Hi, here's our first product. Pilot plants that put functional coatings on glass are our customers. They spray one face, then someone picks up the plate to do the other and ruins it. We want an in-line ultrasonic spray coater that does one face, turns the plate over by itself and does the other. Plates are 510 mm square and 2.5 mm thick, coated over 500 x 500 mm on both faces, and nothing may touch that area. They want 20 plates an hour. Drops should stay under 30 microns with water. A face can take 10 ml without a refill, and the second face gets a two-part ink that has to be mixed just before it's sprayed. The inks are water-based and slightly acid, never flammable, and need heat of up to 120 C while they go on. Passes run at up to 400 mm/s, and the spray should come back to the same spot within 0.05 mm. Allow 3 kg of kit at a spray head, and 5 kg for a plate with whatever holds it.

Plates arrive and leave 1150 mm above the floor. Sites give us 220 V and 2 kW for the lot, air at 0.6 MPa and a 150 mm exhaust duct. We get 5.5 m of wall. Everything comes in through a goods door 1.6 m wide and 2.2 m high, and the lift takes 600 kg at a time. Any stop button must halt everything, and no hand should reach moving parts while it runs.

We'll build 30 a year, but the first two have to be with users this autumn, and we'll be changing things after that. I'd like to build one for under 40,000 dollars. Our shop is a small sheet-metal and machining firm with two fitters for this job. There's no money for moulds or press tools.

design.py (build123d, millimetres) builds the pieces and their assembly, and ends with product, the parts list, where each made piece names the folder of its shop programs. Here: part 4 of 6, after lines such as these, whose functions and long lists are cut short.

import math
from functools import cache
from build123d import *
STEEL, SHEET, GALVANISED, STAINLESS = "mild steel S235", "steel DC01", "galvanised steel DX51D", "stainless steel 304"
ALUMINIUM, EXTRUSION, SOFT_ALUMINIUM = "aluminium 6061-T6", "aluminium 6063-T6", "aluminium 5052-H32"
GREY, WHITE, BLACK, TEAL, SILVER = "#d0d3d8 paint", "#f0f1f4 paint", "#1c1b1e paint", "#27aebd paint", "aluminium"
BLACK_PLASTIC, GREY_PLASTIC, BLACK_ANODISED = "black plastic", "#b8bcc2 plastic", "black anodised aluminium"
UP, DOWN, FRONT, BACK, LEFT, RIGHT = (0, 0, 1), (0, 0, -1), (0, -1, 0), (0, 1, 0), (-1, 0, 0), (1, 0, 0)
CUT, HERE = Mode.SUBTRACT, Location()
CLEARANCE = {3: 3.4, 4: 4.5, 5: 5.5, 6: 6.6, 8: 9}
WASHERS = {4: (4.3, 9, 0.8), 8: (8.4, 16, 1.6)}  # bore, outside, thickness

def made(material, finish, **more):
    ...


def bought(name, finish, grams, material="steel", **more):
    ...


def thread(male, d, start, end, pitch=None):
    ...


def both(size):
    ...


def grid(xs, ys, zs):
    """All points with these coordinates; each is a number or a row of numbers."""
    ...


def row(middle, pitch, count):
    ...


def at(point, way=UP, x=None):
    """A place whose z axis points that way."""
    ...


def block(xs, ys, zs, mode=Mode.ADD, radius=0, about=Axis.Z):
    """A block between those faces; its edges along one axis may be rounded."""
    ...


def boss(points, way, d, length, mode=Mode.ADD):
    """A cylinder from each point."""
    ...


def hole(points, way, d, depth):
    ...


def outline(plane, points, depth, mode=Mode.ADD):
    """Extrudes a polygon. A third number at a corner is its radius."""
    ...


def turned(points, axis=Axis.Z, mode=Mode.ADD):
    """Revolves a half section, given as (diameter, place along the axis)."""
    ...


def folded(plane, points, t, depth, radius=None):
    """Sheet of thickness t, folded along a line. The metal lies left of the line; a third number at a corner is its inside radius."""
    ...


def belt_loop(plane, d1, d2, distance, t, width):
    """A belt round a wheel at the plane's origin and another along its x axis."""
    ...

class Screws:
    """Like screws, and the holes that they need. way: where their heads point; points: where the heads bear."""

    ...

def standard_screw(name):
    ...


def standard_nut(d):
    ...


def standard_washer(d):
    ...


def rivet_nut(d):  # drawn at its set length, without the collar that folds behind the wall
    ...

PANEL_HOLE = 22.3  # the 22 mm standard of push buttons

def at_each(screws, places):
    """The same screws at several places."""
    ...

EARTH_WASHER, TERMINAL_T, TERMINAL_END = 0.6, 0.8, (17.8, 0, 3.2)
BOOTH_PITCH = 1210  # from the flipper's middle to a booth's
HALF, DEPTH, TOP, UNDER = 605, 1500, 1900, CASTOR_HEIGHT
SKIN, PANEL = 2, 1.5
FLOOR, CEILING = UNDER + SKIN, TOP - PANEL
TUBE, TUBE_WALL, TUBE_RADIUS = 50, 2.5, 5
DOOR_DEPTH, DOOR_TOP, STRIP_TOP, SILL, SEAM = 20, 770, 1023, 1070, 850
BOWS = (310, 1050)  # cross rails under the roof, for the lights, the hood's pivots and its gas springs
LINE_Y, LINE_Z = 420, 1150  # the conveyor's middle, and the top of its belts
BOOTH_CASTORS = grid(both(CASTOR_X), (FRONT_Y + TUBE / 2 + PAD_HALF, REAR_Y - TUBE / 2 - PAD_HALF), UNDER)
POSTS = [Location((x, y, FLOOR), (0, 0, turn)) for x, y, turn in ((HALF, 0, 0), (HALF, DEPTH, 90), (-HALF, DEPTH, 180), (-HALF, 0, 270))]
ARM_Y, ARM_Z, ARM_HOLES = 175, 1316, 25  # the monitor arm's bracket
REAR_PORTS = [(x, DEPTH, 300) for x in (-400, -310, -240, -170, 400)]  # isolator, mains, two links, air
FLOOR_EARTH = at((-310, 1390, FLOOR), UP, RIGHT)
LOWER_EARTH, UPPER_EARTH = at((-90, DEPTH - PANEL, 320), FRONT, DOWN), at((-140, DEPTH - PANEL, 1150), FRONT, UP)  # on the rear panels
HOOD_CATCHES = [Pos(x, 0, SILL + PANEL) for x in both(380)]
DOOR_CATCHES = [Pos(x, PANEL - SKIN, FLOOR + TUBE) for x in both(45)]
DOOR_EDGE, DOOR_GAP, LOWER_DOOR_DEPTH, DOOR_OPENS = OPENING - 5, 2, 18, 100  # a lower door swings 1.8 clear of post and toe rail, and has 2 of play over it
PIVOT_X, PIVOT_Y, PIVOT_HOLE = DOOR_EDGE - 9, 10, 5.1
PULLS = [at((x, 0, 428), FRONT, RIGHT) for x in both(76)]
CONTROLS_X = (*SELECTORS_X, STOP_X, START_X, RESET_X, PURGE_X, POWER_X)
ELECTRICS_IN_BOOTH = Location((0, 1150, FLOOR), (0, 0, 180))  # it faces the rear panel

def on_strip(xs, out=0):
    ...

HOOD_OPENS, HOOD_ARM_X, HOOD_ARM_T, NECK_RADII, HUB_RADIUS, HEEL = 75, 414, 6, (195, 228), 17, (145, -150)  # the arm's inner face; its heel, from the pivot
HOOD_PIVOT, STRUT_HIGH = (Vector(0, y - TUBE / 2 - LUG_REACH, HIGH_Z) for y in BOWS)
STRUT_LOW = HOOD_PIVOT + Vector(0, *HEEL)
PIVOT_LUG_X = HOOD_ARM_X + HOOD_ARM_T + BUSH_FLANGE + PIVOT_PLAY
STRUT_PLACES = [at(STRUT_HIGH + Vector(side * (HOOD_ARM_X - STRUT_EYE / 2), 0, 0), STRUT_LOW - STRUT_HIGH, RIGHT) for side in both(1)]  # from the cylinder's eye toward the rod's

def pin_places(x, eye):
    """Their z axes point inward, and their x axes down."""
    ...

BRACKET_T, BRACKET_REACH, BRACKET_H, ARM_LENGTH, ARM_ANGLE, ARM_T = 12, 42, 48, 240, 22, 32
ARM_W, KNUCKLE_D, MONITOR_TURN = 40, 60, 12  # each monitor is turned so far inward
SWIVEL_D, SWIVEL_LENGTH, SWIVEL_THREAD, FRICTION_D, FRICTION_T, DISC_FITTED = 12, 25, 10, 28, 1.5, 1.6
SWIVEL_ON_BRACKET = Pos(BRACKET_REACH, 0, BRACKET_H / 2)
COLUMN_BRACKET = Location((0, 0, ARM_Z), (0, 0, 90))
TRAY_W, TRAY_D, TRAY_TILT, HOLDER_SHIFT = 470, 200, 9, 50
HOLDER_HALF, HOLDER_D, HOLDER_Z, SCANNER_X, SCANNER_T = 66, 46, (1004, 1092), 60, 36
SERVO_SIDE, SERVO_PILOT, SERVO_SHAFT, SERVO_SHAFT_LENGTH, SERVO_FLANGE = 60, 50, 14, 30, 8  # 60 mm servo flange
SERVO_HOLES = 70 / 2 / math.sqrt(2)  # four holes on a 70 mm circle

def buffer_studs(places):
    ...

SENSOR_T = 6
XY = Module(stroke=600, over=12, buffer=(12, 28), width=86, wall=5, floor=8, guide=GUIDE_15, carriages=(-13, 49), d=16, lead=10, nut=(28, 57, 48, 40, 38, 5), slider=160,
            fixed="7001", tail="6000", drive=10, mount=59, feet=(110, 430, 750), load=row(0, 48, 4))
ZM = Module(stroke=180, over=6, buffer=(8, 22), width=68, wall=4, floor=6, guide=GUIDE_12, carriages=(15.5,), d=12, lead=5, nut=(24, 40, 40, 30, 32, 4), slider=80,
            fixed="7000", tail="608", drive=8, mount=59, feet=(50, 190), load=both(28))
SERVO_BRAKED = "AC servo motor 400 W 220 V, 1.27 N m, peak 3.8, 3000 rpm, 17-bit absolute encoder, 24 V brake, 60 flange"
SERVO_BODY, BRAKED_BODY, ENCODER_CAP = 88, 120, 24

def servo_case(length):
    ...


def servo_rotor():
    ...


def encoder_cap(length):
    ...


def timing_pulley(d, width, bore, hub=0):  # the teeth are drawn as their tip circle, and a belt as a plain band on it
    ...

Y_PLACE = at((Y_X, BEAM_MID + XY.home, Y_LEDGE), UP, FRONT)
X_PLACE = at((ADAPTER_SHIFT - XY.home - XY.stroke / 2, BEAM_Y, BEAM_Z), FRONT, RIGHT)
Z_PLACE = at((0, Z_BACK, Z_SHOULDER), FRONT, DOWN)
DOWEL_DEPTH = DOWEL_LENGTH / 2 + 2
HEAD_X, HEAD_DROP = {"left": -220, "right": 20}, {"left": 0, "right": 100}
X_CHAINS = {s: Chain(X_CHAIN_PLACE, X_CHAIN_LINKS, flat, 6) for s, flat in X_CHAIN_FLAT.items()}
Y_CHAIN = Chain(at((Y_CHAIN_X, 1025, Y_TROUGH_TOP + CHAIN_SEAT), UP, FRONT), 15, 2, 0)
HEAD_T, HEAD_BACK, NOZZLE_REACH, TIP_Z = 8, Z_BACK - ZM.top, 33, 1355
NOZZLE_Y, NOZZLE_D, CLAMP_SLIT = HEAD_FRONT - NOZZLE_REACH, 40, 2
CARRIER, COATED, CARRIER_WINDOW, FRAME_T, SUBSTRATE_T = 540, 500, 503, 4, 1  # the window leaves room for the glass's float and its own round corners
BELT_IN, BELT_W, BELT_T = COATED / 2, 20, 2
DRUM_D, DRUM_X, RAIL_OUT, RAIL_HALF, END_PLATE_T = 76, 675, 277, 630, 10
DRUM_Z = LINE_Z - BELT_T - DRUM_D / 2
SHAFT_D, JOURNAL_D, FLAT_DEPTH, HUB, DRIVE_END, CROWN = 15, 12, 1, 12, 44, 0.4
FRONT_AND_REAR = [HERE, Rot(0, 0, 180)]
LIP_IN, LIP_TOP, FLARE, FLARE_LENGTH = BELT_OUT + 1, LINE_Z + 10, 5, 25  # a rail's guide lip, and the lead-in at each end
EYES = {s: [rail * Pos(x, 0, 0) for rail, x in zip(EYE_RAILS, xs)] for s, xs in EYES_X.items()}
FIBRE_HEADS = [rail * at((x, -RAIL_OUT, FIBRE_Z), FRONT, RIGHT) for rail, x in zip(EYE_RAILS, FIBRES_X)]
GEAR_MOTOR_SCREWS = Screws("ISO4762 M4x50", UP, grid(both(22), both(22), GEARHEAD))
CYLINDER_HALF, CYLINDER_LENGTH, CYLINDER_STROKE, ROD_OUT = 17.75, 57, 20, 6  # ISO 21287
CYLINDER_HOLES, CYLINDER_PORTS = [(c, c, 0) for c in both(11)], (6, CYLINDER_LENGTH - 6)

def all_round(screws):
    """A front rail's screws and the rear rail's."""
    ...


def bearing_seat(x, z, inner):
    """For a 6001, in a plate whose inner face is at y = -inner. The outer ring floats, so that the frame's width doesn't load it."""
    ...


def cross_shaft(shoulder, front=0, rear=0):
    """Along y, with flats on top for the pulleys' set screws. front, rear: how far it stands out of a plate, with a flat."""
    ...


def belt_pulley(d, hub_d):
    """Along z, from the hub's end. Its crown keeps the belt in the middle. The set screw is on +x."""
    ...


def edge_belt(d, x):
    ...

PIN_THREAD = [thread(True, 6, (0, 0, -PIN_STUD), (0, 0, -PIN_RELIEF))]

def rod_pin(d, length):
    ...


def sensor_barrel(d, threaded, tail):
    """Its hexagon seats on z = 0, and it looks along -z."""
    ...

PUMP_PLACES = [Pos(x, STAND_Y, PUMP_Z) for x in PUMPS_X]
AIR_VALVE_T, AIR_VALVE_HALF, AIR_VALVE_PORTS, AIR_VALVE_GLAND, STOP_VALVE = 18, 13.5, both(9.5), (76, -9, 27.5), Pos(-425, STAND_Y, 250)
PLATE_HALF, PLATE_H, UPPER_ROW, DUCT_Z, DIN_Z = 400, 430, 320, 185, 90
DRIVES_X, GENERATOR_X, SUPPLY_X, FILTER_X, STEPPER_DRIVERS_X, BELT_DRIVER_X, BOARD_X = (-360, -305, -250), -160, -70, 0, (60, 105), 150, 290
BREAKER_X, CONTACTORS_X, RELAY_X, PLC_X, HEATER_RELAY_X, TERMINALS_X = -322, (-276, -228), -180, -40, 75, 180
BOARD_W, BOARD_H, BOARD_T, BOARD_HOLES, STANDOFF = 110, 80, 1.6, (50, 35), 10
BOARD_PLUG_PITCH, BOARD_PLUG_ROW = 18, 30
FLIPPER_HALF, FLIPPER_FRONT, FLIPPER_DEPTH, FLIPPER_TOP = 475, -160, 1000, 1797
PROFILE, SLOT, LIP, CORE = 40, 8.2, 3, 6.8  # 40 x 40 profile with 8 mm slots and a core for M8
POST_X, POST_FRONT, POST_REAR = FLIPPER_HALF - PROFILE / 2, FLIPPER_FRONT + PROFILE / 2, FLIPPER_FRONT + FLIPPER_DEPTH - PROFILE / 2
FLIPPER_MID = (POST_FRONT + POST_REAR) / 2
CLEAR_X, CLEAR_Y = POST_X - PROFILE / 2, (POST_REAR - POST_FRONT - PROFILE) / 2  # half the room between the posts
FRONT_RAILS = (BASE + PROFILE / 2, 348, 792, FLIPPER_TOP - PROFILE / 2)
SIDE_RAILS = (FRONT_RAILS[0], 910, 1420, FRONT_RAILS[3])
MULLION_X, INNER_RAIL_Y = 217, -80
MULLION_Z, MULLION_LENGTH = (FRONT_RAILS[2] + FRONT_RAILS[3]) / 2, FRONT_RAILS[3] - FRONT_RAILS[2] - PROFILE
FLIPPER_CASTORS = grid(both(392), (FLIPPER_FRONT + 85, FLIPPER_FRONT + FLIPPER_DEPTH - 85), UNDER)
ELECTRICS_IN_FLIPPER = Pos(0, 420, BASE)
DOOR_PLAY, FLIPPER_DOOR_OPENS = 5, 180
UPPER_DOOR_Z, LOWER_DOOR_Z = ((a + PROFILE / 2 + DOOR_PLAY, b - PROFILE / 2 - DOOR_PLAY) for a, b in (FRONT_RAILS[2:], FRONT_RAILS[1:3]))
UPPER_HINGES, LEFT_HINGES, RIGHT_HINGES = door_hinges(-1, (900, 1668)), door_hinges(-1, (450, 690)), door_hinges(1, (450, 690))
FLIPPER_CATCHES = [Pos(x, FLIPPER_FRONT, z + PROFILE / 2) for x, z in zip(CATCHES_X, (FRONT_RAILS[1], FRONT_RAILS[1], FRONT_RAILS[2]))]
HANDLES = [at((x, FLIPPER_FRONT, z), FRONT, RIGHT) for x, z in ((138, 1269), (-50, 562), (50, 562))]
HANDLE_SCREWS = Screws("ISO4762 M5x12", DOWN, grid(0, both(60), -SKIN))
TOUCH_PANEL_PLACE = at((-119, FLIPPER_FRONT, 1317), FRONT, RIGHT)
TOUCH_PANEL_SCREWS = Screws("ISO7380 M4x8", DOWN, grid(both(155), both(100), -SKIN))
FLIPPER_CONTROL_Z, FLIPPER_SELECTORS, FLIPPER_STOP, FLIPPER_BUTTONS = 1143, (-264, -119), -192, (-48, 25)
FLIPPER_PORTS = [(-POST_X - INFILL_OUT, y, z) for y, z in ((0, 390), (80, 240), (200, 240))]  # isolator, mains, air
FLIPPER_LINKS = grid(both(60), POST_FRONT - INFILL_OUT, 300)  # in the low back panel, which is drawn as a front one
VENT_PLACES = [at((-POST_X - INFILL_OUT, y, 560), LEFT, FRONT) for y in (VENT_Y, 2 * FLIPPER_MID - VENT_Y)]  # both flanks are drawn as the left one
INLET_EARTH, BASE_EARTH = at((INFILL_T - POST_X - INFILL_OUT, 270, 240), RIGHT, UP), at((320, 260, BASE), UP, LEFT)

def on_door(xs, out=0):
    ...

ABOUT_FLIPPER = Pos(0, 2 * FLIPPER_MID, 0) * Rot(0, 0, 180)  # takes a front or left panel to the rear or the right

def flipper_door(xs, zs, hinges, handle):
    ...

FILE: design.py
@made(SHEET, GREY)
def make_flipper_upper_door():
    with BuildPart() as door:
        flipper_door((DOOR_PLAY - CLEAR_X, MULLION_X - PROFILE / 2 - DOOR_PLAY), UPPER_DOOR_Z, UPPER_HINGES, HANDLES[0])
        hole(grid((*FLIPPER_SELECTORS, FLIPPER_STOP, *FLIPPER_BUTTONS), FLIPPER_FRONT, FLIPPER_CONTROL_Z), BACK, PANEL_HOLE, SKIN)
        with Locations(TOUCH_PANEL_PLACE):
            Box(297, 227, 2 * SKIN, mode=CUT)
        TOUCH_PANEL_SCREWS.moved(TOUCH_PANEL_PLACE).clear()
    return door.part


@made(SHEET, GREY)
def make_flipper_left_door():
    with BuildPart() as door:
        flipper_door((DOOR_PLAY - CLEAR_X, -DOOR_GAP), LOWER_DOOR_Z, LEFT_HINGES, HANDLES[1])
    return door.part


@made(SHEET, GREY)
def make_flipper_right_door():
    with BuildPart() as door:
        flipper_door((DOOR_GAP, CLEAR_X - DOOR_PLAY), LOWER_DOOR_Z, RIGHT_HINGES, HANDLES[2])
    return door.part


@bought("bow handle, aluminium, 120 mm centres, M5", "#9da1a8 paint", 90, "aluminium", threads=HANDLE_SCREWS.threads(SKIN, 14))
def make_bow_handle():
    with BuildPart() as handle:
        outline(Plane.YZ.offset(-12), [(-70, 0), (-52, 0), (-52, 28, 6), (52, 28, 6), (52, 0), (70, 0), (70, 38, 14), (-70, 38, 14)], 24)
        HANDLE_SCREWS.tap(14)
    return handle.part


TOUCH_PANEL = "touch panel 12 inch, 24 V 12 W, with brass inserts M4"


@bought(TOUCH_PANEL, GREY_PLASTIC, 1500, "ABS", threads=TOUCH_PANEL_SCREWS.threads(SKIN, 9))
def make_touch_panel():
    with BuildPart() as panel:
        block(both(162), both(124), (0, 10), radius=6)
        block(both(148), both(113), (-44, 0))
        block(both(131.5), (-109.5, 99.5), (8, 10), CUT)
        for x in both(140):
            block((x - 1, x + 1), both(124), (9, 10), CUT)
        TOUCH_PANEL_SCREWS.tap(9)
    return panel.part


@bought(TOUCH_PANEL, "#2a62c8 plastic", 250, "glass")
def make_touch_screen():
    with BuildPart() as glass:
        block(both(130), (-108, 98), (8, 9.5))
    return glass.part


# ======================================================================== cradle and flip drive
CARRIER_PLAY = 3  # between the upper and the lower belts, and 4 with glass in the rebates; the carrier rides on whichever pair is below
HALF_GAP = FRAME_T + (SUBSTRATE_T + CARRIER_PLAY) / 2
FLIP_Z = LINE_Z + HALF_GAP
FLIP_PLACE = Pos(0, LINE_Y, FLIP_Z)
ROLLER_D, ROLLER_X, CRADLE_IN = 31, 380, CARRIER / 2 + 2
ROLLER_Z = HALF_GAP + BELT_T + ROLLER_D / 2
CRADLE_OUT = CRADLE_IN + END_PLATE_T
CRADLE_END, CRADLE_END_HALF, RAMP_ANGLE = ROLLER_X + 34, 53, 30  # a ramp at each end of a plate leads the carrier in
RAMP_LENGTH = FLARE / math.tan(math.radians(RAMP_ANGLE))
TIES, TIE_D = grid(both(250), 0, both(52)), 16
TIE_SCREWS = Screws("ISO4762 M8x25", FRONT, [(x, -CRADLE_OUT, z) for x, _, z in TIES])
SKID_H = 20
SKIDS_Z = both(HALF_GAP + BELT_T + SKID_H / 2)
SKID_SCREWS = Screws("ISO4762 M5x20", FRONT, grid(both(200), -CRADLE_OUT, SKIDS_Z))
STUB_D, STUB_FLANGE_D, STUB_FLANGE_T, STUB_PILOT = 25, 70, 8, 20
STUB_SCREWS = Screws("ISO4762 M6x16", FRONT, grid(both(18), -CRADLE_OUT - STUB_FLANGE_T, both(18)))
CRADLE_MOTOR_PLACE = at((ROLLER_X, -CRADLE_OUT, -ROLLER_Z), FRONT, UP)
GEAR_MODULE, GEAR_W, GEAR_HUB = 1, 8, 10
GEAR_TEETH = round(2 * ROLLER_Z / GEAR_MODULE)  # an odd number, so that both gears mesh with their set screws up
GEAR_PLACES = [at((ROLLER_X, CRADLE_OUT + 2, z), BACK, UP) for z in both(ROLLER_Z)]
GEAR_SCREW = Screws("ISO4026 M5x6", RIGHT, [(JOURNAL_D / 2 - FLAT_DEPTH + 6, 0, GEAR_W + GEAR_HUB / 2)])
GEAR_GUARD_FOOT, GEAR_GUARD_WALL = 4, 2.5
GEAR_GUARD_SCREWS = Screws("ISO4762 M4x12", BACK, grid(ROLLER_X - 35, CRADLE_OUT + GEAR_GUARD_FOOT, both(38)))
LATCH_D, LATCH_SPACER, LATCH_SPACER_D, LATCH_PILOT, LATCH_GUIDE = 10, 34, 40, 18, 17  # a pin that is out still runs in 17 of reamed brass
LATCH_X, LATCH_Y = (CARRIER + LATCH_D) / 2 + 1, -CRADLE_OUT - LATCH_SPACER - CYLINDER_LENGTH
LATCHES = [at((x, LATCH_Y, 0), BACK, RIGHT) for x in both(LATCH_X)]
LATCH_SCREWS = Screws("ISO4762 M4x100", DOWN, CYLINDER_HOLES)
CRADLE_EYE_X, CRADLE_EYE_PITCH, CRADLE_EYE_TAIL = 259, 0.5, 26
CRADLE_EYES = [at((x, CRADLE_OUT, 0), BACK, RIGHT) for x in both(CRADLE_EYE_X)]
CABLE_BORE, CABLE_EXIT_D, CABLE_EXIT_Y = 18, 14, CRADLE_OUT + 23  # the cable way in the rear stub shaft
STANDARD_T, STANDARD_HALF, STANDARD_HOLES = 12, 90, 60
FRONT_STANDARD = INNER_RAIL_Y + PROFILE / 2 + STANDARD_T - LINE_Y  # the faces that look at the cradle
REAR_STANDARD = POST_REAR - PROFILE / 2 - STANDARD_T - LINE_Y
CABLE_BORE_DEPTH = 6 + REAR_STANDARD - CABLE_EXIT_Y + CABLE_EXIT_D / 2 + 2
STANDARD_SCREWS = [Screws("ISO4762 M8x22", way, grid(both(STANDARD_HOLES), y, [z - FLIP_Z for z in SIDE_RAILS[1:3]])) for way, y in ((BACK, FRONT_STANDARD), (FRONT, REAR_STANDARD))]
FLIP_BEARINGS = [at((0, FRONT_STANDARD, 0), BACK, RIGHT), at((0, REAR_STANDARD, 0), FRONT, RIGHT)]
# The lug on the rear plate passes a sensor at each level position, and meets a buffer 3 degrees further on
LUG_R, FLIP_LUG_T, FLIP_LUG_LENGTH, OVERSWING, STOP_ANGLE, STOP_ANGLE_T = 78, 20, 74, 3, 40, 6
FLIP_LUG_SCREWS = Screws("ISO4762 M6x75", BACK, grid(row(-LUG_R, 28, 2), CRADLE_OUT + FLIP_LUG_LENGTH - 8, 0))
FLIP_MAGNET = at((-LUG_R, CRADLE_OUT + FLIP_LUG_LENGTH, 0), FRONT)
FLIP_SENSORS = [Location((x, REAR_STANDARD, 0), (0, 90, 0)) for x in both(LUG_R)]
FLIP_SENSOR_SCREWS = Screws("ISO4762 M3x12", FRONT, grid(both(LUG_R), REAR_STANDARD - SENSOR_T, 0))
STOP_ANGLE_TOP = -FLIP_LUG_T / 2 / math.cos(math.radians(OVERSWING)) - (LUG_R + XY.buffer_d / 2 - 1) * math.tan(math.radians(OVERSWING)) - XY.buffer_length
STOP_ANGLE_PLACE = at((0, REAR_STANDARD, STOP_ANGLE_TOP), DOWN, RIGHT)
FLIP_BUFFERS = [at(p) for p in grid(both(LUG_R), REAR_STANDARD - 22, STOP_ANGLE_TOP)]
STOP_ANGLE_SCREWS = Screws("ISO4762 M8x16", FRONT, grid(both(66), REAR_STANDARD - STOP_ANGLE_T, STOP_ANGLE_TOP - 26))
FLIP_BEARING_SCREWS = Screws("ISO4762 M8x20", UP, grid(both(37.5), 0, 8))
FLIP_BEARING = "oval flanged bearing unit UFL005, shaft 25, bolts 75 apart, with concentric clamp collar"
BIG_PULLEY_D, SMALL_PULLEY_D, FLIP_BELT_W, FLIP_BELT_T, FLIP_CENTRES = 120.9, 59.7, 20, 3.5, 495  # HTD 8M, 48 and 24 teeth
PULLEY_Y = FRONT_STANDARD + 28
KEY_W, KEY_H, KEY_LENGTH, KEY_SEAT = 8, 7, 28, 4  # DIN 6885 for a 25 mm shaft
KEY_Y = PULLEY_Y + 17
KEY_SCREW = Screws("ISO4026 M6x6", UP, [(0, PULLEY_Y + 29, STUB_D / 2 + KEY_H - KEY_SEAT + 6)])
GEARBOX_PLATE_T, GEARBOX_SPACER, SPACER_D, SPACER_WALL = 10, 58, 20, 5
GEARBOX_Y, GEARBOX_LENGTH = FRONT_STANDARD + GEARBOX_SPACER + GEARBOX_PLATE_T, 100
GEARBOX_PLACE = at((0, GEARBOX_Y, -FLIP_CENTRES), FRONT, RIGHT)
FLIP_MOTOR_PLACE = GEARBOX_PLACE * Pos(0, 0, -GEARBOX_LENGTH)
GEARBOX_SCREWS = Screws("ISO4762 M5x20", UP, grid(both(18.4), both(18.4), GEARBOX_PLATE_T))
FLIP_MOTOR_SCREWS = Screws("ISO4762 M5x16", DOWN, grid(both(SERVO_HOLES), both(SERVO_HOLES), -GEARBOX_LENGTH - SERVO_FLANGE))
SPACER_SCREWS = Screws("ISO4762 M8x80", BACK, grid(both(66), GEARBOX_Y + WASHERS[8][2], (-FLIP_CENTRES - 32, -FLIP_CENTRES + 32)))
TAKE_UP = 4  # the gearbox slides so far each way, to tension the belt
GUARD_FACE, GUARD_Z, GUARD_HOLE = PULLEY_Y + 28, (50 - FLIP_CENTRES, 76), 50  # its inside, and the hole for the big pulley's hub
GUARD_SCREWS = [Screws("ISO7380 M5x10", (side, 0, 0), grid(side * (STANDARD_HALF + PANEL), FRONT_STANDARD - STANDARD_T / 2, (-400, 40))) for side in both(1)]
GEARBOX_RATIO = 40  # with the belt 80:1, so that the cradle's 1.5 kg m2 are 7 times the rotor's inertia
GEARBOX = f"planetary gearbox 60 mm, two stages, {GEARBOX_RATIO}:1, 30 N m, peak 48, keyed 14 mm shaft, clamp hub for a 60 flange servo"


@made(ALUMINIUM, SILVER)
def make_cradle_plate():
    """Front and rear are the same plate, so it has the holes of both."""
    end, half = CRADLE_END, CRADLE_END_HALF
    rear = FRONT_AND_REAR[1]
    with BuildPart() as plate:
        outline(Plane.XZ.offset(CRADLE_IN), [(280, -66, 40), (end, -half, 8), (end, half, 8), (280, 66, 40), (-280, 66, 40), (-end, half, 8), (-end, -half, 8), (-280, -66, 40)], END_PLATE_T)
        for side in both(1):
            outline(Plane.XY.offset(-66), [(side * (end - RAMP_LENGTH), -CRADLE_IN), (side * end, -CRADLE_IN), (side * end, -CRADLE_IN - FLARE)], 2 * 66, CUT)
        for x, _, z in grid(both(ROLLER_X), 0, both(ROLLER_Z)):
            bearing_seat(x, z, CRADLE_IN)
        hole((0, -CRADLE_IN, 0), FRONT, STUB_PILOT, END_PLATE_T)
        hole(grid(both(LATCH_X), -CRADLE_IN, 0), FRONT, LATCH_PILOT, END_PLATE_T)
        hole(grid(both(CRADLE_EYE_X), -CRADLE_IN, 0), FRONT, 5, END_PLATE_T)
        TIE_SCREWS.clear()
        SKID_SCREWS.clear()
        STUB_SCREWS.tap(20)
        GEAR_MOTOR_SCREWS.moved(CRADLE_MOTOR_PLACE).tap(60)
        at_each(LATCH_SCREWS, LATCHES).tap(110)
        FLIP_LUG_SCREWS.moved(rear).tap(80)
        GEAR_GUARD_SCREWS.moved(rear).tap(20)
    return plate.part


@bought("photocell M5 x 0.5 with background suppression at 10 mm, 24 V, PNP", "stainless steel", 4, "stainless steel", threads=[thread(True, 5, (0, 0, 0), (0, 0, -9), CRADLE_EYE_PITCH)])
def make_cradle_photocell():
    return sensor_barrel(5, 9, CRADLE_EYE_TAIL)


@made(ALUMINIUM, SILVER)
def make_flip_lug():
    with BuildPart() as lug:
        block((-LUG_R - 22, -LUG_R + 22), (CRADLE_OUT, CRADLE_OUT + FLIP_LUG_LENGTH), both(FLIP_LUG_T / 2))
        FLIP_LUG_SCREWS.clear(sunk=8)
        hole(FLIP_MAGNET.position, FRONT, 6.1, 3)
    return lug.part


@made(STEEL, "zinc steel")
def make_stop_angle():  # angle 40 x 40 x 6
    leg, t, own = STOP_ANGLE, STOP_ANGLE_T, STOP_ANGLE_PLACE.inverse()
    with BuildPart() as angle:
        outline(Plane.YZ.offset(-STANDARD_HALF), [(0, 0), (leg, 0), (leg, t), (t, t), (t, leg), (0, leg)], 2 * STANDARD_HALF)
        buffer_studs(FLIP_BUFFERS).moved(own).tap(t)
        STOP_ANGLE_SCREWS.moved(own).clear()
    return angle.part


@made(ALUMINIUM, SILVER)
def make_cradle_tie():
    with BuildPart() as tie:
        boss((0, -CRADLE_IN, 0), BACK, TIE_D, 2 * CRADLE_IN)
        for screws in all_round(Screws(TIE_SCREWS.name, FRONT, [(0, -CRADLE_OUT, 0)])):
            screws.tap()
    return tie.part


@made(ALUMINIUM, BLACK_ANODISED)
def make_belt_skid():
    with BuildPart() as skid:
        block(both(ROLLER_X - 20), (-CRADLE_IN, -BELT_IN), both(SKID_H / 2))
        Screws(SKID_SCREWS.name, FRONT, {(p.X, p.Y, 0) for p in SKID_SCREWS.points}).tap()
    return skid.part


@made("stainless steel 303", "stainless steel")
def make_cradle_drive_shaft():
    return cross_shaft(CRADLE_IN, DRIVE_END - 6, 2 + GEAR_W + GEAR_HUB)


@made("stainless steel 303", "stainless steel")
def make_cradle_gear_shaft():
    return cross_shaft(CRADLE_IN, rear=2 + GEAR_W + GEAR_HUB)


@made("stainless steel 303", "stainless steel")
def make_cradle_idler_shaft():
    return cross_shaft(CRADLE_IN)


@made(ALUMINIUM, SILVER)
def make_cradle_pulley():
    return belt_pulley(ROLLER_D, 26)


@bought("elastic flat belt, green PU, 20 x 2, cut 1560 long, stretched on and welded endless in place", "#0e7a48 plastic", 80, "rubber")
def make_cradle_belt():
    return edge_belt(ROLLER_D, ROLLER_X)


GEAR_BACKLASH = 0.1


@made("steel C45", "blackened steel")
def make_cradle_gear():
    """The two are alike, and keep the upper and the lower belts in step. The set screw is on +x."""
    pitch = GEAR_MODULE * GEAR_TEETH / 2
    base = pitch * math.cos(math.radians(20))

    def flank(r, side):
        involute = lambda radius: math.tan(a := math.acos(min(base / radius, 1))) - a
        angle = side * ((math.pi * GEAR_MODULE / 2 - GEAR_BACKLASH) / 2 / pitch + involute(pitch) - involute(r))
        return r * math.cos(angle), r * math.sin(angle)
    radii = [pitch + GEAR_MODULE * step for step in (-1.25, -0.6, 0, 0.5, 1)]
    tooth = [flank(r, -1) for r in radii] + [flank(r, 1) for r in radii[::-1]]
    with BuildPart() as gear:
        outline(Plane.XY, [tuple(Vector(p).rotate(Axis.Z, 360 * k / GEAR_TEETH))[:2] for k in range(GEAR_TEETH) for p in tooth], GEAR_W)
        boss((0, 0, GEAR_W), UP, 24, GEAR_HUB)
        hole((0, 0, 0), UP, JOURNAL_D, GEAR_W + GEAR_HUB)
        hole((0, 0, GEAR_W + GEAR_HUB / 2), RIGHT, 5, 12)
    return gear.part


@made("PA12", "#e6bd2a plastic")
def make_gear_guard():
    reach, wall, depth = GEAR_MODULE * (GEAR_TEETH + 2) / 2 + 1.5, GEAR_GUARD_WALL, 2 + GEAR_W + GEAR_HUB + 2
    with BuildPart() as guard:
        block((ROLLER_X - 42, ROLLER_X), (CRADLE_OUT, CRADLE_OUT + GEAR_GUARD_FOOT), both(ROLLER_Z + reach - 4), radius=5, about=Axis.Y)
        for more, mode in ((wall, Mode.ADD), (0, CUT)):
            block((ROLLER_X - reach - more, ROLLER_X + reach + more), (CRADLE_OUT, CRADLE_OUT + depth + more), both(ROLLER_Z + reach + more), mode, radius=6 + more, about=Axis.Y)
        GEAR_GUARD_SCREWS.clear()
    return guard.part


@made("brass C360", "brass")
def make_latch_spacer():
    """It guides the pin, and leads the carrier's weight and knock through its pilot into the plate, past the cylinder's rod."""
    low, seat = CYLINDER_LENGTH, CYLINDER_LENGTH + LATCH_SPACER
    end, pilot = seat + END_PLATE_T, LATCH_PILOT - 0.04
    with BuildPart() as spacer:
        turned([(11, low), (LATCH_SPACER_D, low), (LATCH_SPACER_D, seat), (pilot, seat), (pilot, end - 0.5), (pilot - 1, end), (LATCH_D, end), (LATCH_D, end - LATCH_GUIDE), (11, end - LATCH_GUIDE)])
        LATCH_SCREWS.clear()
    return spacer.part


def stub_shaft(length):
    """Along -y from the cradle's front plate."""
    d, root = STUB_D - 0.01, STUB_FLANGE_T
    with BuildSketch(Plane((0, -CRADLE_OUT, 0), x_dir=RIGHT, z_dir=DOWN)) as section:
        Polygon((0, -4), (STUB_PILOT / 2 - 0.52, -4), (STUB_PILOT / 2 - 0.02, -3.5), (STUB_PILOT / 2 - 0.02, 0), (STUB_FLANGE_D / 2, 0), (STUB_FLANGE_D / 2, root), (d / 2 + 2, root), (d / 2, root + 2),
                (d / 2, length - 1), (d / 2 - 1, length), (0, length), align=None)
    revolve(section.sketch, axis=Axis.Y)
    STUB_SCREWS.clear()


def key_shape(mode):
    with BuildSketch(Plane((0, KEY_Y, STUB_D / 2 - KEY_SEAT))) as key:
        SlotOverall(KEY_LENGTH, KEY_W, rotation=90)
    extrude(key.sketch, amount=KEY_H, mode=mode)


@made("steel C45", "blackened steel")
def make_front_stub_shaft():
    with BuildPart() as shaft:
        stub_shaft(6 - FRONT_STANDARD - CRADLE_OUT)
        key_shape(CUT)
    return shaft.part


@made("steel C45", "blackened steel")
def make_rear_stub_shaft():
    with BuildPart() as shaft:
        stub_shaft(6 + REAR_STANDARD - CRADLE_OUT)
        hole((0, -6 - REAR_STANDARD, 0), BACK, CABLE_BORE, CABLE_BORE_DEPTH)
        hole((0, -CABLE_EXIT_Y, -STUB_D / 2), UP, CABLE_EXIT_D, STUB_D)
    return shaft.part


@bought("parallel key 8 x 7 x 28, DIN 6885 A", "bright steel", 11)
def make_parallel_key():
    with BuildPart() as key:
        key_shape(Mode.ADD)
    return key.part


def standard(which, bottom):
    y, way = (FRONT_STANDARD, REAR_STANDARD)[which], STANDARD_SCREWS[which].way
    block(both(STANDARD_HALF), (y, y - way.Y * STANDARD_T), (bottom, SIDE_RAILS[2] + PROFILE / 2 - FLIP_Z), radius=8, about=Axis.Y)
    hole((0, y, 0), -way, 34, STANDARD_T)
    STANDARD_SCREWS[which].clear()
    FLIP_BEARING_SCREWS.moved(FLIP_BEARINGS[which]).tap(22)


@made(ALUMINIUM, SILVER)
def make_front_standard():
    with BuildPart() as plate:
        standard(0, -FLIP_CENTRES - 52)
        SPACER_SCREWS.tap(90)
        for screws in GUARD_SCREWS:
            screws.tap()
    return plate.part


@made(ALUMINIUM, SILVER)
def make_rear_standard():
    with BuildPart() as plate:
        standard(1, SIDE_RAILS[1] - PROFILE / 2 - FLIP_Z)
        STOP_ANGLE_SCREWS.tap(20)
        FLIP_SENSOR_SCREWS.tap(20)
    return plate.part


def belt_guard():
    """The right half of the guard over the flip belt."""
    low, high = GUARD_Z
    folded(Plane.XY.offset(low), [(0.5, GUARD_FACE), (STANDARD_HALF, GUARD_FACE), (STANDARD_HALF, FRONT_STANDARD - STANDARD_T + 0.5)], PANEL, high - 2 - low)
    folded(Plane.YZ.offset(0.5), [(FRONT_STANDARD + 1, high), (GUARD_FACE, high), (GUARD_FACE, high - 20)], PANEL, STANDARD_HALF - 3)
    hole((0, GUARD_FACE, 0), BACK, GUARD_HOLE, PANEL)
    GUARD_SCREWS[1].clear()


@made(SOFT_ALUMINIUM, GREY)
def make_right_belt_guard():
    with BuildPart() as guard:
        belt_guard()
    return guard.part


@made(SOFT_ALUMINIUM, GREY)
def make_left_belt_guard():
    with BuildPart() as guard:
        belt_guard()
        mirror(about=Plane.YZ, mode=Mode.REPLACE)
    return guard.part

@bought("slot nut for 8 mm slots, M8", "zinc steel", 10, threads=[thread(False, 8, (0, 0, 0), (0, 0, 7))])
def make_slot_nut():
    with BuildPart() as nut:
        outline(Plane.YZ.offset(-11), [(-9, 0), (9, 0), (9, 4), (6, 7), (-6, 7), (-9, 4)], 22)
        hole((0, 0, 0), UP, 8, 7)
    return nut.part


@bought(FLIP_BEARING, "zinc steel", 150, "zinc")
def make_flip_bearing_housing():
    with BuildPart() as housing:
        outline(Plane.XY, [(-72, 0, 10.5), (0, -35, 30), (72, 0, 10.5), (0, 35, 30)], 8)
        boss((0, 0, 0), UP, 56, 16)
        hole((0, 0, 0), UP, 32.1, 16)
        hole((0, 0, 3.95), UP, 38, 8.1)
        FLIP_BEARING_SCREWS.clear()
    return housing.part


@bought(FLIP_BEARING, "bright steel", 80)
def make_flip_bearing_insert():
    with BuildPart() as insert:
        turned([(STUB_D, 2), (32, 2), (32, 4), (37.9, 4), (37.9, 12), (32, 12), (32, 17), (36, 17), (36, 25), (STUB_D, 25)])
    return insert.part


@bought("timing pulley HTD 8M, 48 teeth, 20 mm belt, bore 25, keyway", SILVER, 700, "aluminium", threads=[thread(False, 6, (STUB_D / 2 + 3, 0, 29), (STUB_D / 2 + 10, 0, 29))])
def make_flip_pulley():
    with BuildPart() as pulley:
        add(timing_pulley(BIG_PULLEY_D, FLIP_BELT_W, STUB_D, 12))
        block((0, STUB_D / 2 + KEY_H - KEY_SEAT + 0.3), both(KEY_W / 2), (0, 40), CUT)
        hole((0, 0, 29), RIGHT, 6, 30)
    return pulley.part


@bought("timing pulley HTD 8M, 24 teeth, 20 mm belt, bore 14, keyway, clamp hub", SILVER, 160, "aluminium")
def make_gearbox_pulley():
    with BuildPart() as pulley:
        add(timing_pulley(SMALL_PULLEY_D, FLIP_BELT_W, 14))
        block((0, 9.3), both(2.5), (0, 40), CUT)
    return pulley.part


@bought("timing belt HTD 8M, PU with steel cords, 20 wide, endless, 1280 long, 160 teeth, 1600 N", "black rubber", 140, "rubber")
def make_flip_belt():
    with BuildPart() as belt:
        belt_loop(Plane((0, PULLEY_Y + 1.5, 0), x_dir=DOWN, z_dir=BACK), BIG_PULLEY_D, SMALL_PULLEY_D, FLIP_CENTRES, FLIP_BELT_T, FLIP_BELT_W)
    return belt.part


@made(ALUMINIUM, SILVER)
def make_gearbox_plate():
    with BuildPart() as plate:
        block(both(80), (GEARBOX_Y - GEARBOX_PLATE_T, GEARBOX_Y), (-FLIP_CENTRES - 48, -FLIP_CENTRES + 48), radius=8, about=Axis.Y)
        hole((0, GEARBOX_Y, -FLIP_CENTRES), FRONT, 40.3, GEARBOX_PLATE_T)
        GEARBOX_SCREWS.moved(GEARBOX_PLACE).clear()
        with BuildSketch(Plane.XZ.offset(-GEARBOX_Y)):
            with Locations(*[(p.X, p.Z) for p in SPACER_SCREWS.points]):
                SlotCenterToCenter(2 * TAKE_UP, CLEARANCE[8], rotation=90)
        extrude(amount=GEARBOX_PLATE_T, mode=CUT)
    return plate.part


@made(ALUMINIUM, SILVER)
def make_gearbox_spacer():
    with BuildPart() as spacer:
        boss((0, 0, 0), UP, SPACER_D, GEARBOX_SPACER)
        hole((0, 0, 0), UP, SPACER_D - 2 * SPACER_WALL, GEARBOX_SPACER)
    return spacer.part


@bought(GEARBOX, "#3a3c40 paint", 1050, threads=GEARBOX_SCREWS.threads(GEARBOX_PLATE_T, 22) + FLIP_MOTOR_SCREWS.threads(SERVO_FLANGE, 19))
def make_gearbox_case():
    with BuildPart() as case:
        boss((0, 0, 0), DOWN, 60, GEARBOX_LENGTH)
        block(both(30), both(30), (-GEARBOX_LENGTH, 24 - GEARBOX_LENGTH), radius=4)
        boss((0, 0, 0), UP, 40, 3)
        hole((0, 0, 3), DOWN, 17.1, 30)
        hole((0, 0, -23.95), DOWN, 36.1, 14.1)
        hole((0, 0, -GEARBOX_LENGTH), UP, 28.1, GEARBOX_LENGTH - 38)
        hole((0, 0, -GEARBOX_LENGTH), UP, SERVO_PILOT + 0.04, 3.5)
        GEARBOX_SCREWS.tap(22)
        FLIP_MOTOR_SCREWS.tap(19)
    return case.part


@bought(GEARBOX, "bright steel", 190)
def make_gearbox_output():
    with BuildPart() as output:
        turned([(0, -38), (36, -38), (36, -24), (17, -24), (17, 16.9), (14, 16.9), (14, 42), (0, 42)])
        block(both(2.5), (0, 9), (19, 39))  # its key
    return output.part


@bought(GEARBOX, "bright steel", 110)
def make_gearbox_input():
    with BuildPart() as hub:
        turned([(SERVO_SHAFT, 6), (28, 6), (28, GEARBOX_LENGTH - 38.5), (0, GEARBOX_LENGTH - 38.5), (0, SERVO_SHAFT_LENGTH + 1), (SERVO_SHAFT, SERVO_SHAFT_LENGTH + 1)])
    return hub.part


@bought(SERVO_BRAKED, SILVER, 1350, "aluminium")
def make_flip_servo_case():
    return servo_case(BRAKED_BODY)


@bought(SERVO_BRAKED, "bright steel", 320)
def make_flip_servo_rotor():
    return servo_rotor()


@bought(SERVO_BRAKED, BLACK_PLASTIC, 80, "PA6")
def make_flip_servo_encoder():
    return encoder_cap(BRAKED_BODY)


@made("alloy steel 42CrMo4", "blackened steel", threads=PIN_THREAD)
def make_latch_pin():
    return rod_pin(LATCH_D - 0.1, LATCH_SPACER + END_PLATE_T - ROD_OUT - 1)


# ======================================================================== assembly aids
COPIES, NAMES = {}, {}  # copy: (body, placed shape), and piece: its copies
ORDERS = {"left": [], "right": [], "flipper": []}  # each cabinet is built by itself
FLIPPER_ORDER = ORDERS["flipper"]


class Stand:
    """One place where a unit stands. Its roles name the bodies that its pieces belong to, or how far they are moved, or both."""

    def __init__(self, label, place=HERE, body="frame", steps=FLIPPER_ORDER, **roles):
        self.label, self.place, self.steps = label, place, steps
        self.roles = {role: (v, HERE) if isinstance(v, str) else (body, v) if isinstance(v, Location) else v for role, v in {"base": body, **roles}.items()}

    def way(self, way, role="base"):
        return [round(v, 6) for v in Plane(self.place * self.roles[role][1] * at((0, 0, 0), way)).z_dir]

    def point(self, point, role="base"):
        return [round(v, 3) for v in (self.place * self.roles[role][1] * Pos(point)).position]

    def step(self, names, way, travel, role="base", first=True):
        """way: where the copies come from, or a list of moves from their place outward."""
        if way in ("wound", "opened"):
            return {"put": names, "in_place": way}
        if isinstance(way, list):
            return {"put": names, "path": [[round(Vector(move).length * v, 3) for v in self.way(move, role)] for move in way]}
        return {"put": names, "from": self.way(way, role), "travel": travel} if self.steps or not first else {"put": names}


class Unit:
    """A set of pieces that stands once or several times in the line. With a name, it is built aside, and comes in from that way."""

    def __init__(self, stands, name=None, way=UP, travel=60):
        self.stands, self.waiting = stands, []
        for stand in stands if name else ():
            group = {"group": f"{stand.label} {name}", "steps": []}
            self.waiting.append((stand.steps, [group, stand.step(["@" + group["group"]], way(stand) if callable(way) else way, travel, first=False)]))
            stand.steps = group["steps"]

    def put(self, shape, places=HERE, way=UP, travel=60, on="base", along=False):
        """Places the copies, and writes their steps. way: where they come from. along: they go in with the step before."""
        while self.waiting:
            host, steps = self.waiting.pop(0)
            host += steps
        placed = []
        for stand in self.stands:
            body, shift = stand.roles[on]
            earlier, names = copies_of(shape.label), []
            for place in places if isinstance(places, list) else [places]:
                names.append(f"{shape.label}-{len(earlier) + len(names) + 1}")
                placed.append(stand.place * shift * (place if isinstance(place, Location) else Pos(place)) * shape)
                COPIES[names[-1]] = body, placed[-1]
            earlier += names
            if along:
                stand.last["put"] += names
            else:
                stand.last = stand.step(names, way, travel, on)
                stand.steps.append(stand.last)
        return placed

    def screw(self, screws, on="base", travel=None, then=None):
        """then: the move that takes them clear, once they are out of their holes."""
        travel = travel or screws.length + 2
        return self.put(standard_screw(screws.name), [at(p, screws.way) for p in screws.points], [screws.way * travel, then] if then else screws.way, travel, on)

    def nuts(self, screws, grip, travel=80, then=None):
        """grip: what lies between head and nut."""
        return self.put(standard_nut(screws.d), [at(p, -screws.way) for p in screws.under(grip)], [-screws.way * travel, then] if then else -screws.way, travel)

    def rivet_nuts(self, screws, grip):
        """grip: what lies between head and wall."""
        return self.put(rivet_nut(screws.d), [at(p, screws.way) for p in screws.under(grip)], screws.way, 14)

    def washers(self, screws):
        return self.put(standard_washer(screws.d), [at(p, screws.way) for p in screws.under(WASHERS[screws.d][2])], screws.way, screws.length)

    def only(self, *words):
        """The same unit, at the stands whose labels have one of these words."""
        part = Unit([stand for stand in self.stands if set(words) & set(stand.label.split())])
        part.waiting = self.waiting
        return part


def within(unit, places, **roles):
    """Stands inside each stand of a unit. They share its steps and its body."""
    return Unit([Stand(s.label, s.place * place, s.roles["base"][0], s.steps, **{role: f"{s.label} {name}" for role, name in roles.items()}) for s in unit.stands for place in places])


@cache
def extent(copy):
    return COPIES[copy][1].bounding_box(optimal=False)


def copies_of(name):
    return NAMES.setdefault(name, [])


def nearest(name, point):
    """The copy of that piece that lies nearest to a point, or to another copy."""
    point = extent(point).center() if isinstance(point, str) else Vector(point)
    return min(copies_of(name), key=lambda copy: (extent(copy).center() - point).length)


def parts_of(body, name):
    return [copy for copy in copies_of(name) if COPIES[copy][0] == body]


def part_of(body, name):
    return parts_of(body, name)[0]


def joined(kind, first, *others):
    """A join for each copy of the first piece and each copy of the others that touches it."""
    def touch(a, b):
        boxes = zip(extent(a).min, extent(a).max, extent(b).min, extent(b).max)
        return COPIES[a][0] == COPIES[b][0] and all(a0 < b1 + 0.2 and b0 < a1 + 0.2 for a0, a1, b0, b1 in boxes) and COPIES[a][1].distance_to(COPIES[b][1]) < 0.2
    return [[a, b, kind] for a in copies_of(first) for other in others for b in copies_of(other) if touch(a, b)]


def joint(name, kind, stand, point, axis, span=None, on="frame", role="base", **more):
    """A joint that moves the body of the same name."""
    return {"name": name, "type": kind, "on": on, "moves": name, "at": stand.point(point, role), "axis": stand.way(axis), **({"range": list(span)} if span else {}), **more}


def cable(stand, d, *points, finish="black rubber"):
    """Each point is (x, y, z) on the stand's base, or (role, x, y, z). The longer leg at a point stays the straighter."""
    roles = [p[0] if isinstance(p[0], str) else "base" for p in points]
    places = [Vector(stand.point(p[-3:], role)) for p, role in zip(points, roles)]
    legs = [b - a for a, b in zip(places, places[1:])]
    ways = [sum((leg * leg.length for leg in legs[max(k - 1, 0):k + 1]), Vector()).normalized() for k in range(len(places))]
    return {"d": d, "finish": finish, "through": [[stand.roles[role][0], list(p), [round(v, 3) for v in way]] for role, p, way in zip(roles, places, ways)]}


# ======================================================================== where the units stand
SIDES = {"left": -1, "right": 1}
PUMP_LIFT = 30


def in_booth(s, label, place=HERE, body="frame", **roles):
    return Stand(label, Pos(SIDES[s] * BOOTH_PITCH, 0, 0) * place, body, ORDERS[s], **roles)


def chain_in_booth(s, axis, chain, body):
    """Its label is the body that it follows, and each link's number is a role."""
    stand = in_booth(s, f"{s} {axis}", chain.place, body)
    stand.chain = chain
    stand.roles |= {k: (f"{s} {axis} chain link {k + 1}", place) for k, place in enumerate(chain.places)}
    return stand


def column_place(side):
    reach = Vector(ARM_LENGTH, 0, 0).rotate(Axis.Z, -ARM_ANGLE)
    return Location((side * (HALF + BRACKET_REACH + reach.X), ARM_Y + reach.Y, 0), (0, 0, -side * MONITOR_TURN)) * Pos(0, -BRACKET_REACH, 0)


booths = Unit([in_booth(s, s, monitor=(f"{s} monitor", column_place(SIDES[s])), plate=ELECTRICS_IN_BOOTH, beam=f"{s} Y", saddle=(f"{s} X", Pos(HEAD_X[s], 0, 0)), head=(f"{s} Z", Pos(HEAD_X[s], 0, -HEAD_DROP[s])),
                     hood=f"{s} hood", glazed=f"{s} glazed door", plain=f"{s} plain door") for s in SIDES])
corners = within(booths, POSTS)
flanks = within(booths, [HERE, Pos(0, DEPTH, 0) * Rot(0, 0, 180)])
booth_castors = within(booths, [Pos(p) for p in BOOTH_CASTORS])
hoods = Unit([in_booth(s, s, HERE, f"{s} hood") for s in SIDES], "hood", [(0, -100, 0), (0, 0, -60), (0, -320, 0)])  # its arms duck under the head rail
hood_bushes = within(hoods, pin_places(HOOD_ARM_X + HOOD_ARM_T, HOOD_PIVOT))
struts = Unit([in_booth(s, f"{s} strut {k + 1}", place, f"{s} strut {k + 1}", rod=f"{s} strut {k + 1} rod", hood=f"{s} hood") for s in SIDES for k, place in enumerate(STRUT_PLACES)])
doors = Unit([in_booth(s, f"{s} {kind}", HERE, f"{s} {kind} door", pull=pull) for s in SIDES for kind, pull in zip(("glazed", "plain"), PULLS)], "door", FRONT, 40)
roof_pins, hood_pivots = within(booths, pin_places(HOOD_ARM_X, STRUT_HIGH)), within(booths, pin_places(PIVOT_LUG_X, HOOD_PIVOT))
hood_pins = within(booths, pin_places(HOOD_ARM_X, STRUT_LOW), hood="hood")
FROM_UNDER_ROOF = (250, 0, 0)
lower_pivots, upper_pivots = (within(booths, [at((x, PIVOT_Y, z), way) for x in both(PIVOT_X)]) for z, way in ((FLOOR, UP), (DOOR_TOP + DOOR_GAP, DOWN)))
arms = Unit([in_booth(s, s, Location((side * HALF, ARM_Y, ARM_Z), (0, 0, 90 - 90 * side)), arm=(f"{s} monitor arm", SWIVEL_ON_BRACKET * Location((0, 0, FRICTION_T), (0, 0, -side * ARM_ANGLE)))) for s, side in SIDES.items()])
columns = Unit([in_booth(s, s, column_place(side), f"{s} monitor", holder=Pos(-side * HOLDER_SHIFT, 0, 0), scanner=Location((-side * SCANNER_X, HOLDER_D / 2, HOLDER_Z[0] + SKIN), (0, 0, 90 + 90 * side)))
                for s, side in SIDES.items()], "monitor", DOWN)
wall_swivels, column_swivels = within(arms, [SWIVEL_ON_BRACKET]), within(columns, [COLUMN_BRACKET * SWIVEL_ON_BRACKET])
swivels = Unit([Stand(s.label, s.place, s.roles["base"][0], ORDERS[s.label]) for s in wall_swivels.stands + column_swivels.stands])
trays = Unit(within(columns, [HERE]).stands, "tray", DOWN, 130)

modules = Unit([*[in_booth(s, f"{s} Y", Y_PLACE, slide=(f"{s} Y", Pos(XY.home, 0, 0)), screw=f"{s} Y screw", motor=f"{s} Y screw", booth=(f"{s} Y", Y_PLACE.inverse())) for s in SIDES],
                *[in_booth(s, f"{s} X", X_PLACE, f"{s} Y", slide=(f"{s} X", Pos(XY.home + XY.stroke / 2 + HEAD_X[s], 0, 0)), screw=f"{s} X screw", motor=f"{s} X motor", booth=X_PLACE.inverse()) for s in SIDES]], "module",
               lambda stand: [(0, DOWEL_DEPTH, 0), (0, 0, 60)] if stand.label.endswith("X") else UP)  # the beam's dowels drop into the foot
y_modules, x_modules = modules.only("Y"), modules.only("X")
beams = Unit([Stand(s.label, s.place * s.roles["booth"][1], s.roles["base"][0], s.steps) for s in x_modules.stands], "beam", BACK)
z_modules = Unit([in_booth(s, f"{s} Z", Pos(HEAD_X[s], 0, 0) * Z_PLACE, f"{s} X", slide=(f"{s} Z", Pos(ZM.home + HEAD_DROP[s], 0, 0)), screw=f"{s} Z screw", motor=f"{s} Z screw", booth=Z_PLACE.inverse()) for s in SIDES], "module", UP, 200)
xy_blocks, z_blocks = (Unit(within(unit, [HERE]).stands, "fixed block", LEFT, 100) for unit in (modules, z_modules))
xy_sliders, z_sliders = (Unit([Stand(s.label, s.place * s.roles["slide"][1], s.label, s.steps) for s in unit.stands], "slider", UP, 100) for unit in (modules, z_modules))
chains = Unit([chain_in_booth(s, *which) for s in SIDES for which in (("Y", Y_CHAIN, "frame"), ("X", X_CHAINS[s], f"{s} Y"))])
chain_links = Unit([Stand(c.label, c.place * place, c.roles[k][0], c.steps) for c in chains.stands for k, place in enumerate(c.chain.places)])
fixed_ends = Unit([Stand(c.label, c.place * c.chain.fixed_end, c.roles["base"][0], c.steps) for c in chains.stands])
moving_ends = Unit([Stand(c.label, c.place * c.chain.moving_end, c.label, c.steps) for c in chains.stands])
chain_ends = Unit(fixed_ends.stands + moving_ends.stands)
heads = Unit([in_booth(s, s, Pos(HEAD_X[s], 0, -HEAD_DROP[s]), f"{s} Z", nozzle=Pos(0, NOZZLE_Y, TIP_Z)) for s in SIDES], "head", FRONT, 100)
nozzle_caps = Unit(within(heads, [Pos(0, NOZZLE_Y, TIP_Z)]).stands, "nozzle cap")
conveyors = Unit([in_booth(s, s, Pos(0, LINE_Y, 0), drive=f"{s} conveyor", idler=f"{s} conveyor idler") for s in SIDES], "conveyor", [(0, 0, 10), (1350, 0, 0)])
conveyor_sides = within(conveyors, FRONT_AND_REAR)
conveyor_ends = Unit([end for x, name in zip(both(DRUM_X), ("conveyor idler", "conveyor")) for end in within(conveyors, [Pos(x, 0, DRUM_Z) * turn for turn in FRONT_AND_REAR], shaft=name).stands])
square_ends, round_ends = Unit(conveyor_sides.stands[2:3]), Unit(conveyor_sides.stands[:2] + conveyor_sides.stands[3:])
photocells, fibre_heads = Unit([stand for s in SIDES for stand in within(conveyors.only(s), EYES[s]).stands]), within(conveyors, FIBRE_HEADS)
on_deck = within(booths, [Pos(0, LINE_Y, 0)], drive="conveyor", pin="stop")
pumps = Unit([in_booth(s, f"{s} pump {k + 1}", PUMP_PLACES[k], pusher=(f"{s} pump {k + 1}", Pos(0, 0, PUMP_LIFT)), screw=f"{s} pump {k + 1} screw") for s, k in (("left", 0), ("right", 0), ("right", 1))], "unit", FRONT, 100)
electrics = Unit([*[in_booth(s, f"{s} booth", ELECTRICS_IN_BOOTH) for s in SIDES], Stand("flipper", ELECTRICS_IN_FLIPPER)], "electrics", UP, 100)

flipper = Unit([Stand("flipper", plate=ELECTRICS_IN_FLIPPER, flip=FLIP_PLACE, cradle=("flip", FLIP_PLACE), upper="upper door", left="flipper left door", right="flipper right door")])
flipper_castors = within(flipper, [Pos(p) for p in FLIPPER_CASTORS])
LEVELS = [("low front cross", (0, POST_FRONT, FRONT_RAILS[0])), ("low rear cross", (0, POST_REAR, SIDE_RAILS[0])), ("low left side", (-POST_X, FLIPPER_MID, SIDE_RAILS[0])), ("low right side", (POST_X, FLIPPER_MID, SIDE_RAILS[0])),
          ("door sill", (0, POST_FRONT, FRONT_RAILS[1])), ("cover", (0, 0, 0)), ("second rear cross bearer", (0, POST_REAR, SIDE_RAILS[1])), ("second ladder cross", (0, INNER_RAIL_Y, SIDE_RAILS[1])),
          ("third rear cross bearer", (0, POST_REAR, SIDE_RAILS[2])), ("third ladder cross", (0, INNER_RAIL_Y, SIDE_RAILS[2])), ("top rear cross", (0, POST_REAR, SIDE_RAILS[3])),
          ("top left side", (-POST_X, FLIPPER_MID, SIDE_RAILS[3])), ("top right side", (POST_X, FLIPPER_MID, SIDE_RAILS[3])), ("mullion", (0, POST_FRONT, FRONT_RAILS[2]))]
rails = Unit([Stand(label, rail=Pos(place)) for label, place in LEVELS], "rail", UP, FLIPPER_TOP)  # each slides down the posts' slots, with the panel that stands on it
LADDER_SIDES = grid(both(POST_X), FLIPPER_MID - INNER_RAIL_Y, 0)
MULLION_AT, MULLION_RAILS = (MULLION_X, 0, MULLION_Z - FRONT_RAILS[2]), grid(0, 0, (0, FRONT_RAILS[3] - FRONT_RAILS[2]))
MIDDLE = [(0, 0, 0)]


def level(label):
    return Unit([stand for stand in rails.stands if stand.label.startswith(label)])


cradle = Unit([Stand("cradle", FLIP_PLACE, "flip", drive="cradle belts", gear="cradle upper belts", idler="cradle idler", upper_idler="cradle upper idler", frame="frame")], "unit", UP, 1250)
CRADLE_STEPS = cradle.stands[0].steps
CRADLE_SHAFTS = {"cradle belts": (ROLLER_X, 0, -ROLLER_Z), "cradle upper belts": (ROLLER_X, 0, ROLLER_Z), "cradle idler": (-ROLLER_X, 0, -ROLLER_Z), "cradle upper idler": (-ROLLER_X, 0, ROLLER_Z)}
cradle_sides = within(cradle, FRONT_AND_REAR)
cradle_ends = Unit([Stand(name, FLIP_PLACE * Pos(p) * turn, "flip", CRADLE_STEPS, shaft=name) for name, p in CRADLE_SHAFTS.items() for turn in FRONT_AND_REAR])
gears = Unit([Stand(name, FLIP_PLACE * place, name, CRADLE_STEPS) for name, place in zip(CRADLE_SHAFTS, GEAR_PLACES)])
latches = Unit([Stand(f"latch {k + 1}", FLIP_PLACE * place, "flip", CRADLE_STEPS, pin=f"latch {k + 1}") for k, place in enumerate(LATCHES)], "cylinder", DOWN, 40)
flip_drive = Unit([Stand("flip", FLIP_PLACE, steps=CRADLE_STEPS, output="flip gearbox", motor="flip motor")], "drive", FRONT, 40)
front_standard = Unit([Stand("front", FLIP_PLACE, steps=CRADLE_STEPS, cradle="flip")], "standard", FRONT, 40)
rear_standard = Unit([Stand("rear", FLIP_PLACE, steps=CRADLE_STEPS, cradle="flip")], "standard", BACK, 40)
flip_bearings = Unit([Stand(s.label, FLIP_PLACE * place, steps=s.steps, cradle="flip") for s, place in zip(front_standard.stands + rear_standard.stands, FLIP_BEARINGS)])
beside_cradle = Unit([Stand("flip", FLIP_PLACE, steps=CRADLE_STEPS)])
carrier = Unit([Stand("work", FLIP_PLACE * Pos(0, 0, -CARRIER_PLAY / 2), "carrier", CRADLE_STEPS)], "carrier", LEFT, 700)
flipper_doors = Unit([Stand(label, HERE, body, handle=handle) for (label, body), handle in zip((("upper", "upper door"), ("left", "flipper left door"), ("right", "flipper right door")), HANDLES)], "flipper door",
                     lambda stand: [(-2.5 if stand.label == "right" else 2.5, 0, 0), (0, -80, 0)])
upper_door = flipper_doors.only("upper")
flush_hinges = Unit([Stand(body, place, door=body) for body, places in (("upper door", UPPER_HINGES), ("flipper left door", LEFT_HINGES), ("flipper right door", RIGHT_HINGES)) for place in places])
lower_rears, upper_rears = (Unit(within(booths, [HERE]).stands, name, BACK, 80) for name in ("lower rear", "upper rear"))
catches = Unit([*within(booths, DOOR_CATCHES + HOOD_CATCHES).stands, *within(flipper, FLIPPER_CATCHES).stands])
floor_earths = within(booths, [FLOOR_EARTH])
panel_earths = Unit(within(lower_rears, [LOWER_EARTH]).stands + within(upper_rears, [UPPER_EARTH]).stands + within(level("low left"), [INLET_EARTH]).stands)
castors = Unit(booth_castors.stands + flipper_castors.stands)
STRIP_NUTS = on_strip(CONTROLS_X, -SKIN)
DOOR_NUTS = on_door((*FLIPPER_SELECTORS, FLIPPER_STOP, *FLIPPER_BUTTONS), -SKIN)
REAR_PLACES, INLET_PLACES = [at(p, BACK, RIGHT) for p in REAR_PORTS], [at(p, LEFT, FRONT) for p in FLIPPER_PORTS]
LINK_PLACES = [ABOUT_FLIPPER * at(p, FRONT, RIGHT) for p in FLIPPER_LINKS]
vents = Unit(within(level("low left"), VENT_PLACES[:1]).stands + within(level("low right"), [ABOUT_FLIPPER * VENT_PLACES[1]]).stands)
LIGHTS = [Pos(0, y, CEILING - TUBE) for y in BOWS]
LEFT_FLANK = Pos(PANEL - 2 * HALF, 0, 0)


BLUE_TUBE, CLEAR_TUBE, GREY_LEAD, EARTH_LEAD = "#2d62c4 plastic", "white plastic", "#8d9096 plastic", "#8fb52a plastic"
WIRING, CONTACTS_Y = 225, 46  # in front of the electrical plate, and behind a control's panel


def plug(x, depth, z):
    """From a plug on the electrical plate, out to the front."""
    return [("plate", x, -depth, z), ("plate", x, 30 - WIRING, z)]


DRIVE_IN, DRIVE_OUT = ([plug(x, 152, UPPER_ROW + dz) for x in DRIVES_X] for dz in (-48, 8))
GENERATOR_IN, GENERATOR_OUT = (plug(GENERATOR_X, 172, UPPER_ROW + dz) for dz in (-48, 8))
SUPPLY_IN, SUPPLY_OUT = (plug(SUPPLY_X, 127, UPPER_ROW + dz) for dz in (-48, 8))
FILTER_IN, FILTER_OUT = (plug(FILTER_X, 57, UPPER_ROW + dz) for dz in (-30, 5))
DRIVER_IN, DRIVER_OUT = ([plug(x, 87, UPPER_ROW + dz) for x in (BELT_DRIVER_X, *STEPPER_DRIVERS_X)] for dz in (-35, 6))
BREAKER_IN, BREAKER_OUT = (plug(BREAKER_X, 54, DIN_Z + dz) for dz in both(33))
CONTACTOR_IN, CONTACTOR_OUT = ([plug(x, 70, DIN_Z + dz) for x in CONTACTORS_X] for dz in both(30))
SWITCHED = CONTACTOR_OUT[1]
HEATER_IN, HEATER_OUT = (plug(HEATER_RELAY_X, 82, DIN_Z + dz) for dz in both(36))
RELAY_IN, RELAY_OUT = (plug(RELAY_X, 94, DIN_Z + dz) for dz in both(41))


def plc(k):
    return plug(PLC_X - 80 + 20 * k, 68, DIN_Z + 36)


def terminal(k):
    return plug(TERMINALS_X - 70 + 14 * k, 30, DIN_Z + 19)


def board(k):
    """The board's terminals: five along the lower edge, and five along the upper."""
    return plug(BOARD_X + BOARD_PLUG_PITCH * (k % 5 - 2), STANDOFF + BOARD_T, UPPER_ROW + BOARD_PLUG_ROW * (1 if k > 4 else -1))


def near(place, *points, role="base"):
    return [(role, *(place * Pos(p)).position) for p in points]


def to_earth(stud):
    x, y, z = TERMINAL_END
    return near(stud, (x + 45, y, z + 20), (x + 15, y, z), TERMINAL_END)


def to_coil(valve, role="base"):
    x, y, z = AIR_VALVE_GLAND
    return near(valve, (x + 20, y - 50, z - 20), (x + 18, y - 8, z), AIR_VALVE_GLAND, role=role)


def to_inlet(valve, role="base"):
    y, z = -AIR_VALVE_T / 2, -AIR_VALVE_HALF
    return near(valve, (55, -50, z - 30), (8, y - 12, z - 32), (0, y, z), role=role)


def from_outlet(valve, k, role="base"):
    x, y, z = AIR_VALVE_PORTS[k], -AIR_VALVE_T / 2, AIR_VALVE_HALF
    return near(valve, (x, y, z), (x - 4, y - 6, z + 22), (x - 30, y - 30, z + 50), role=role)
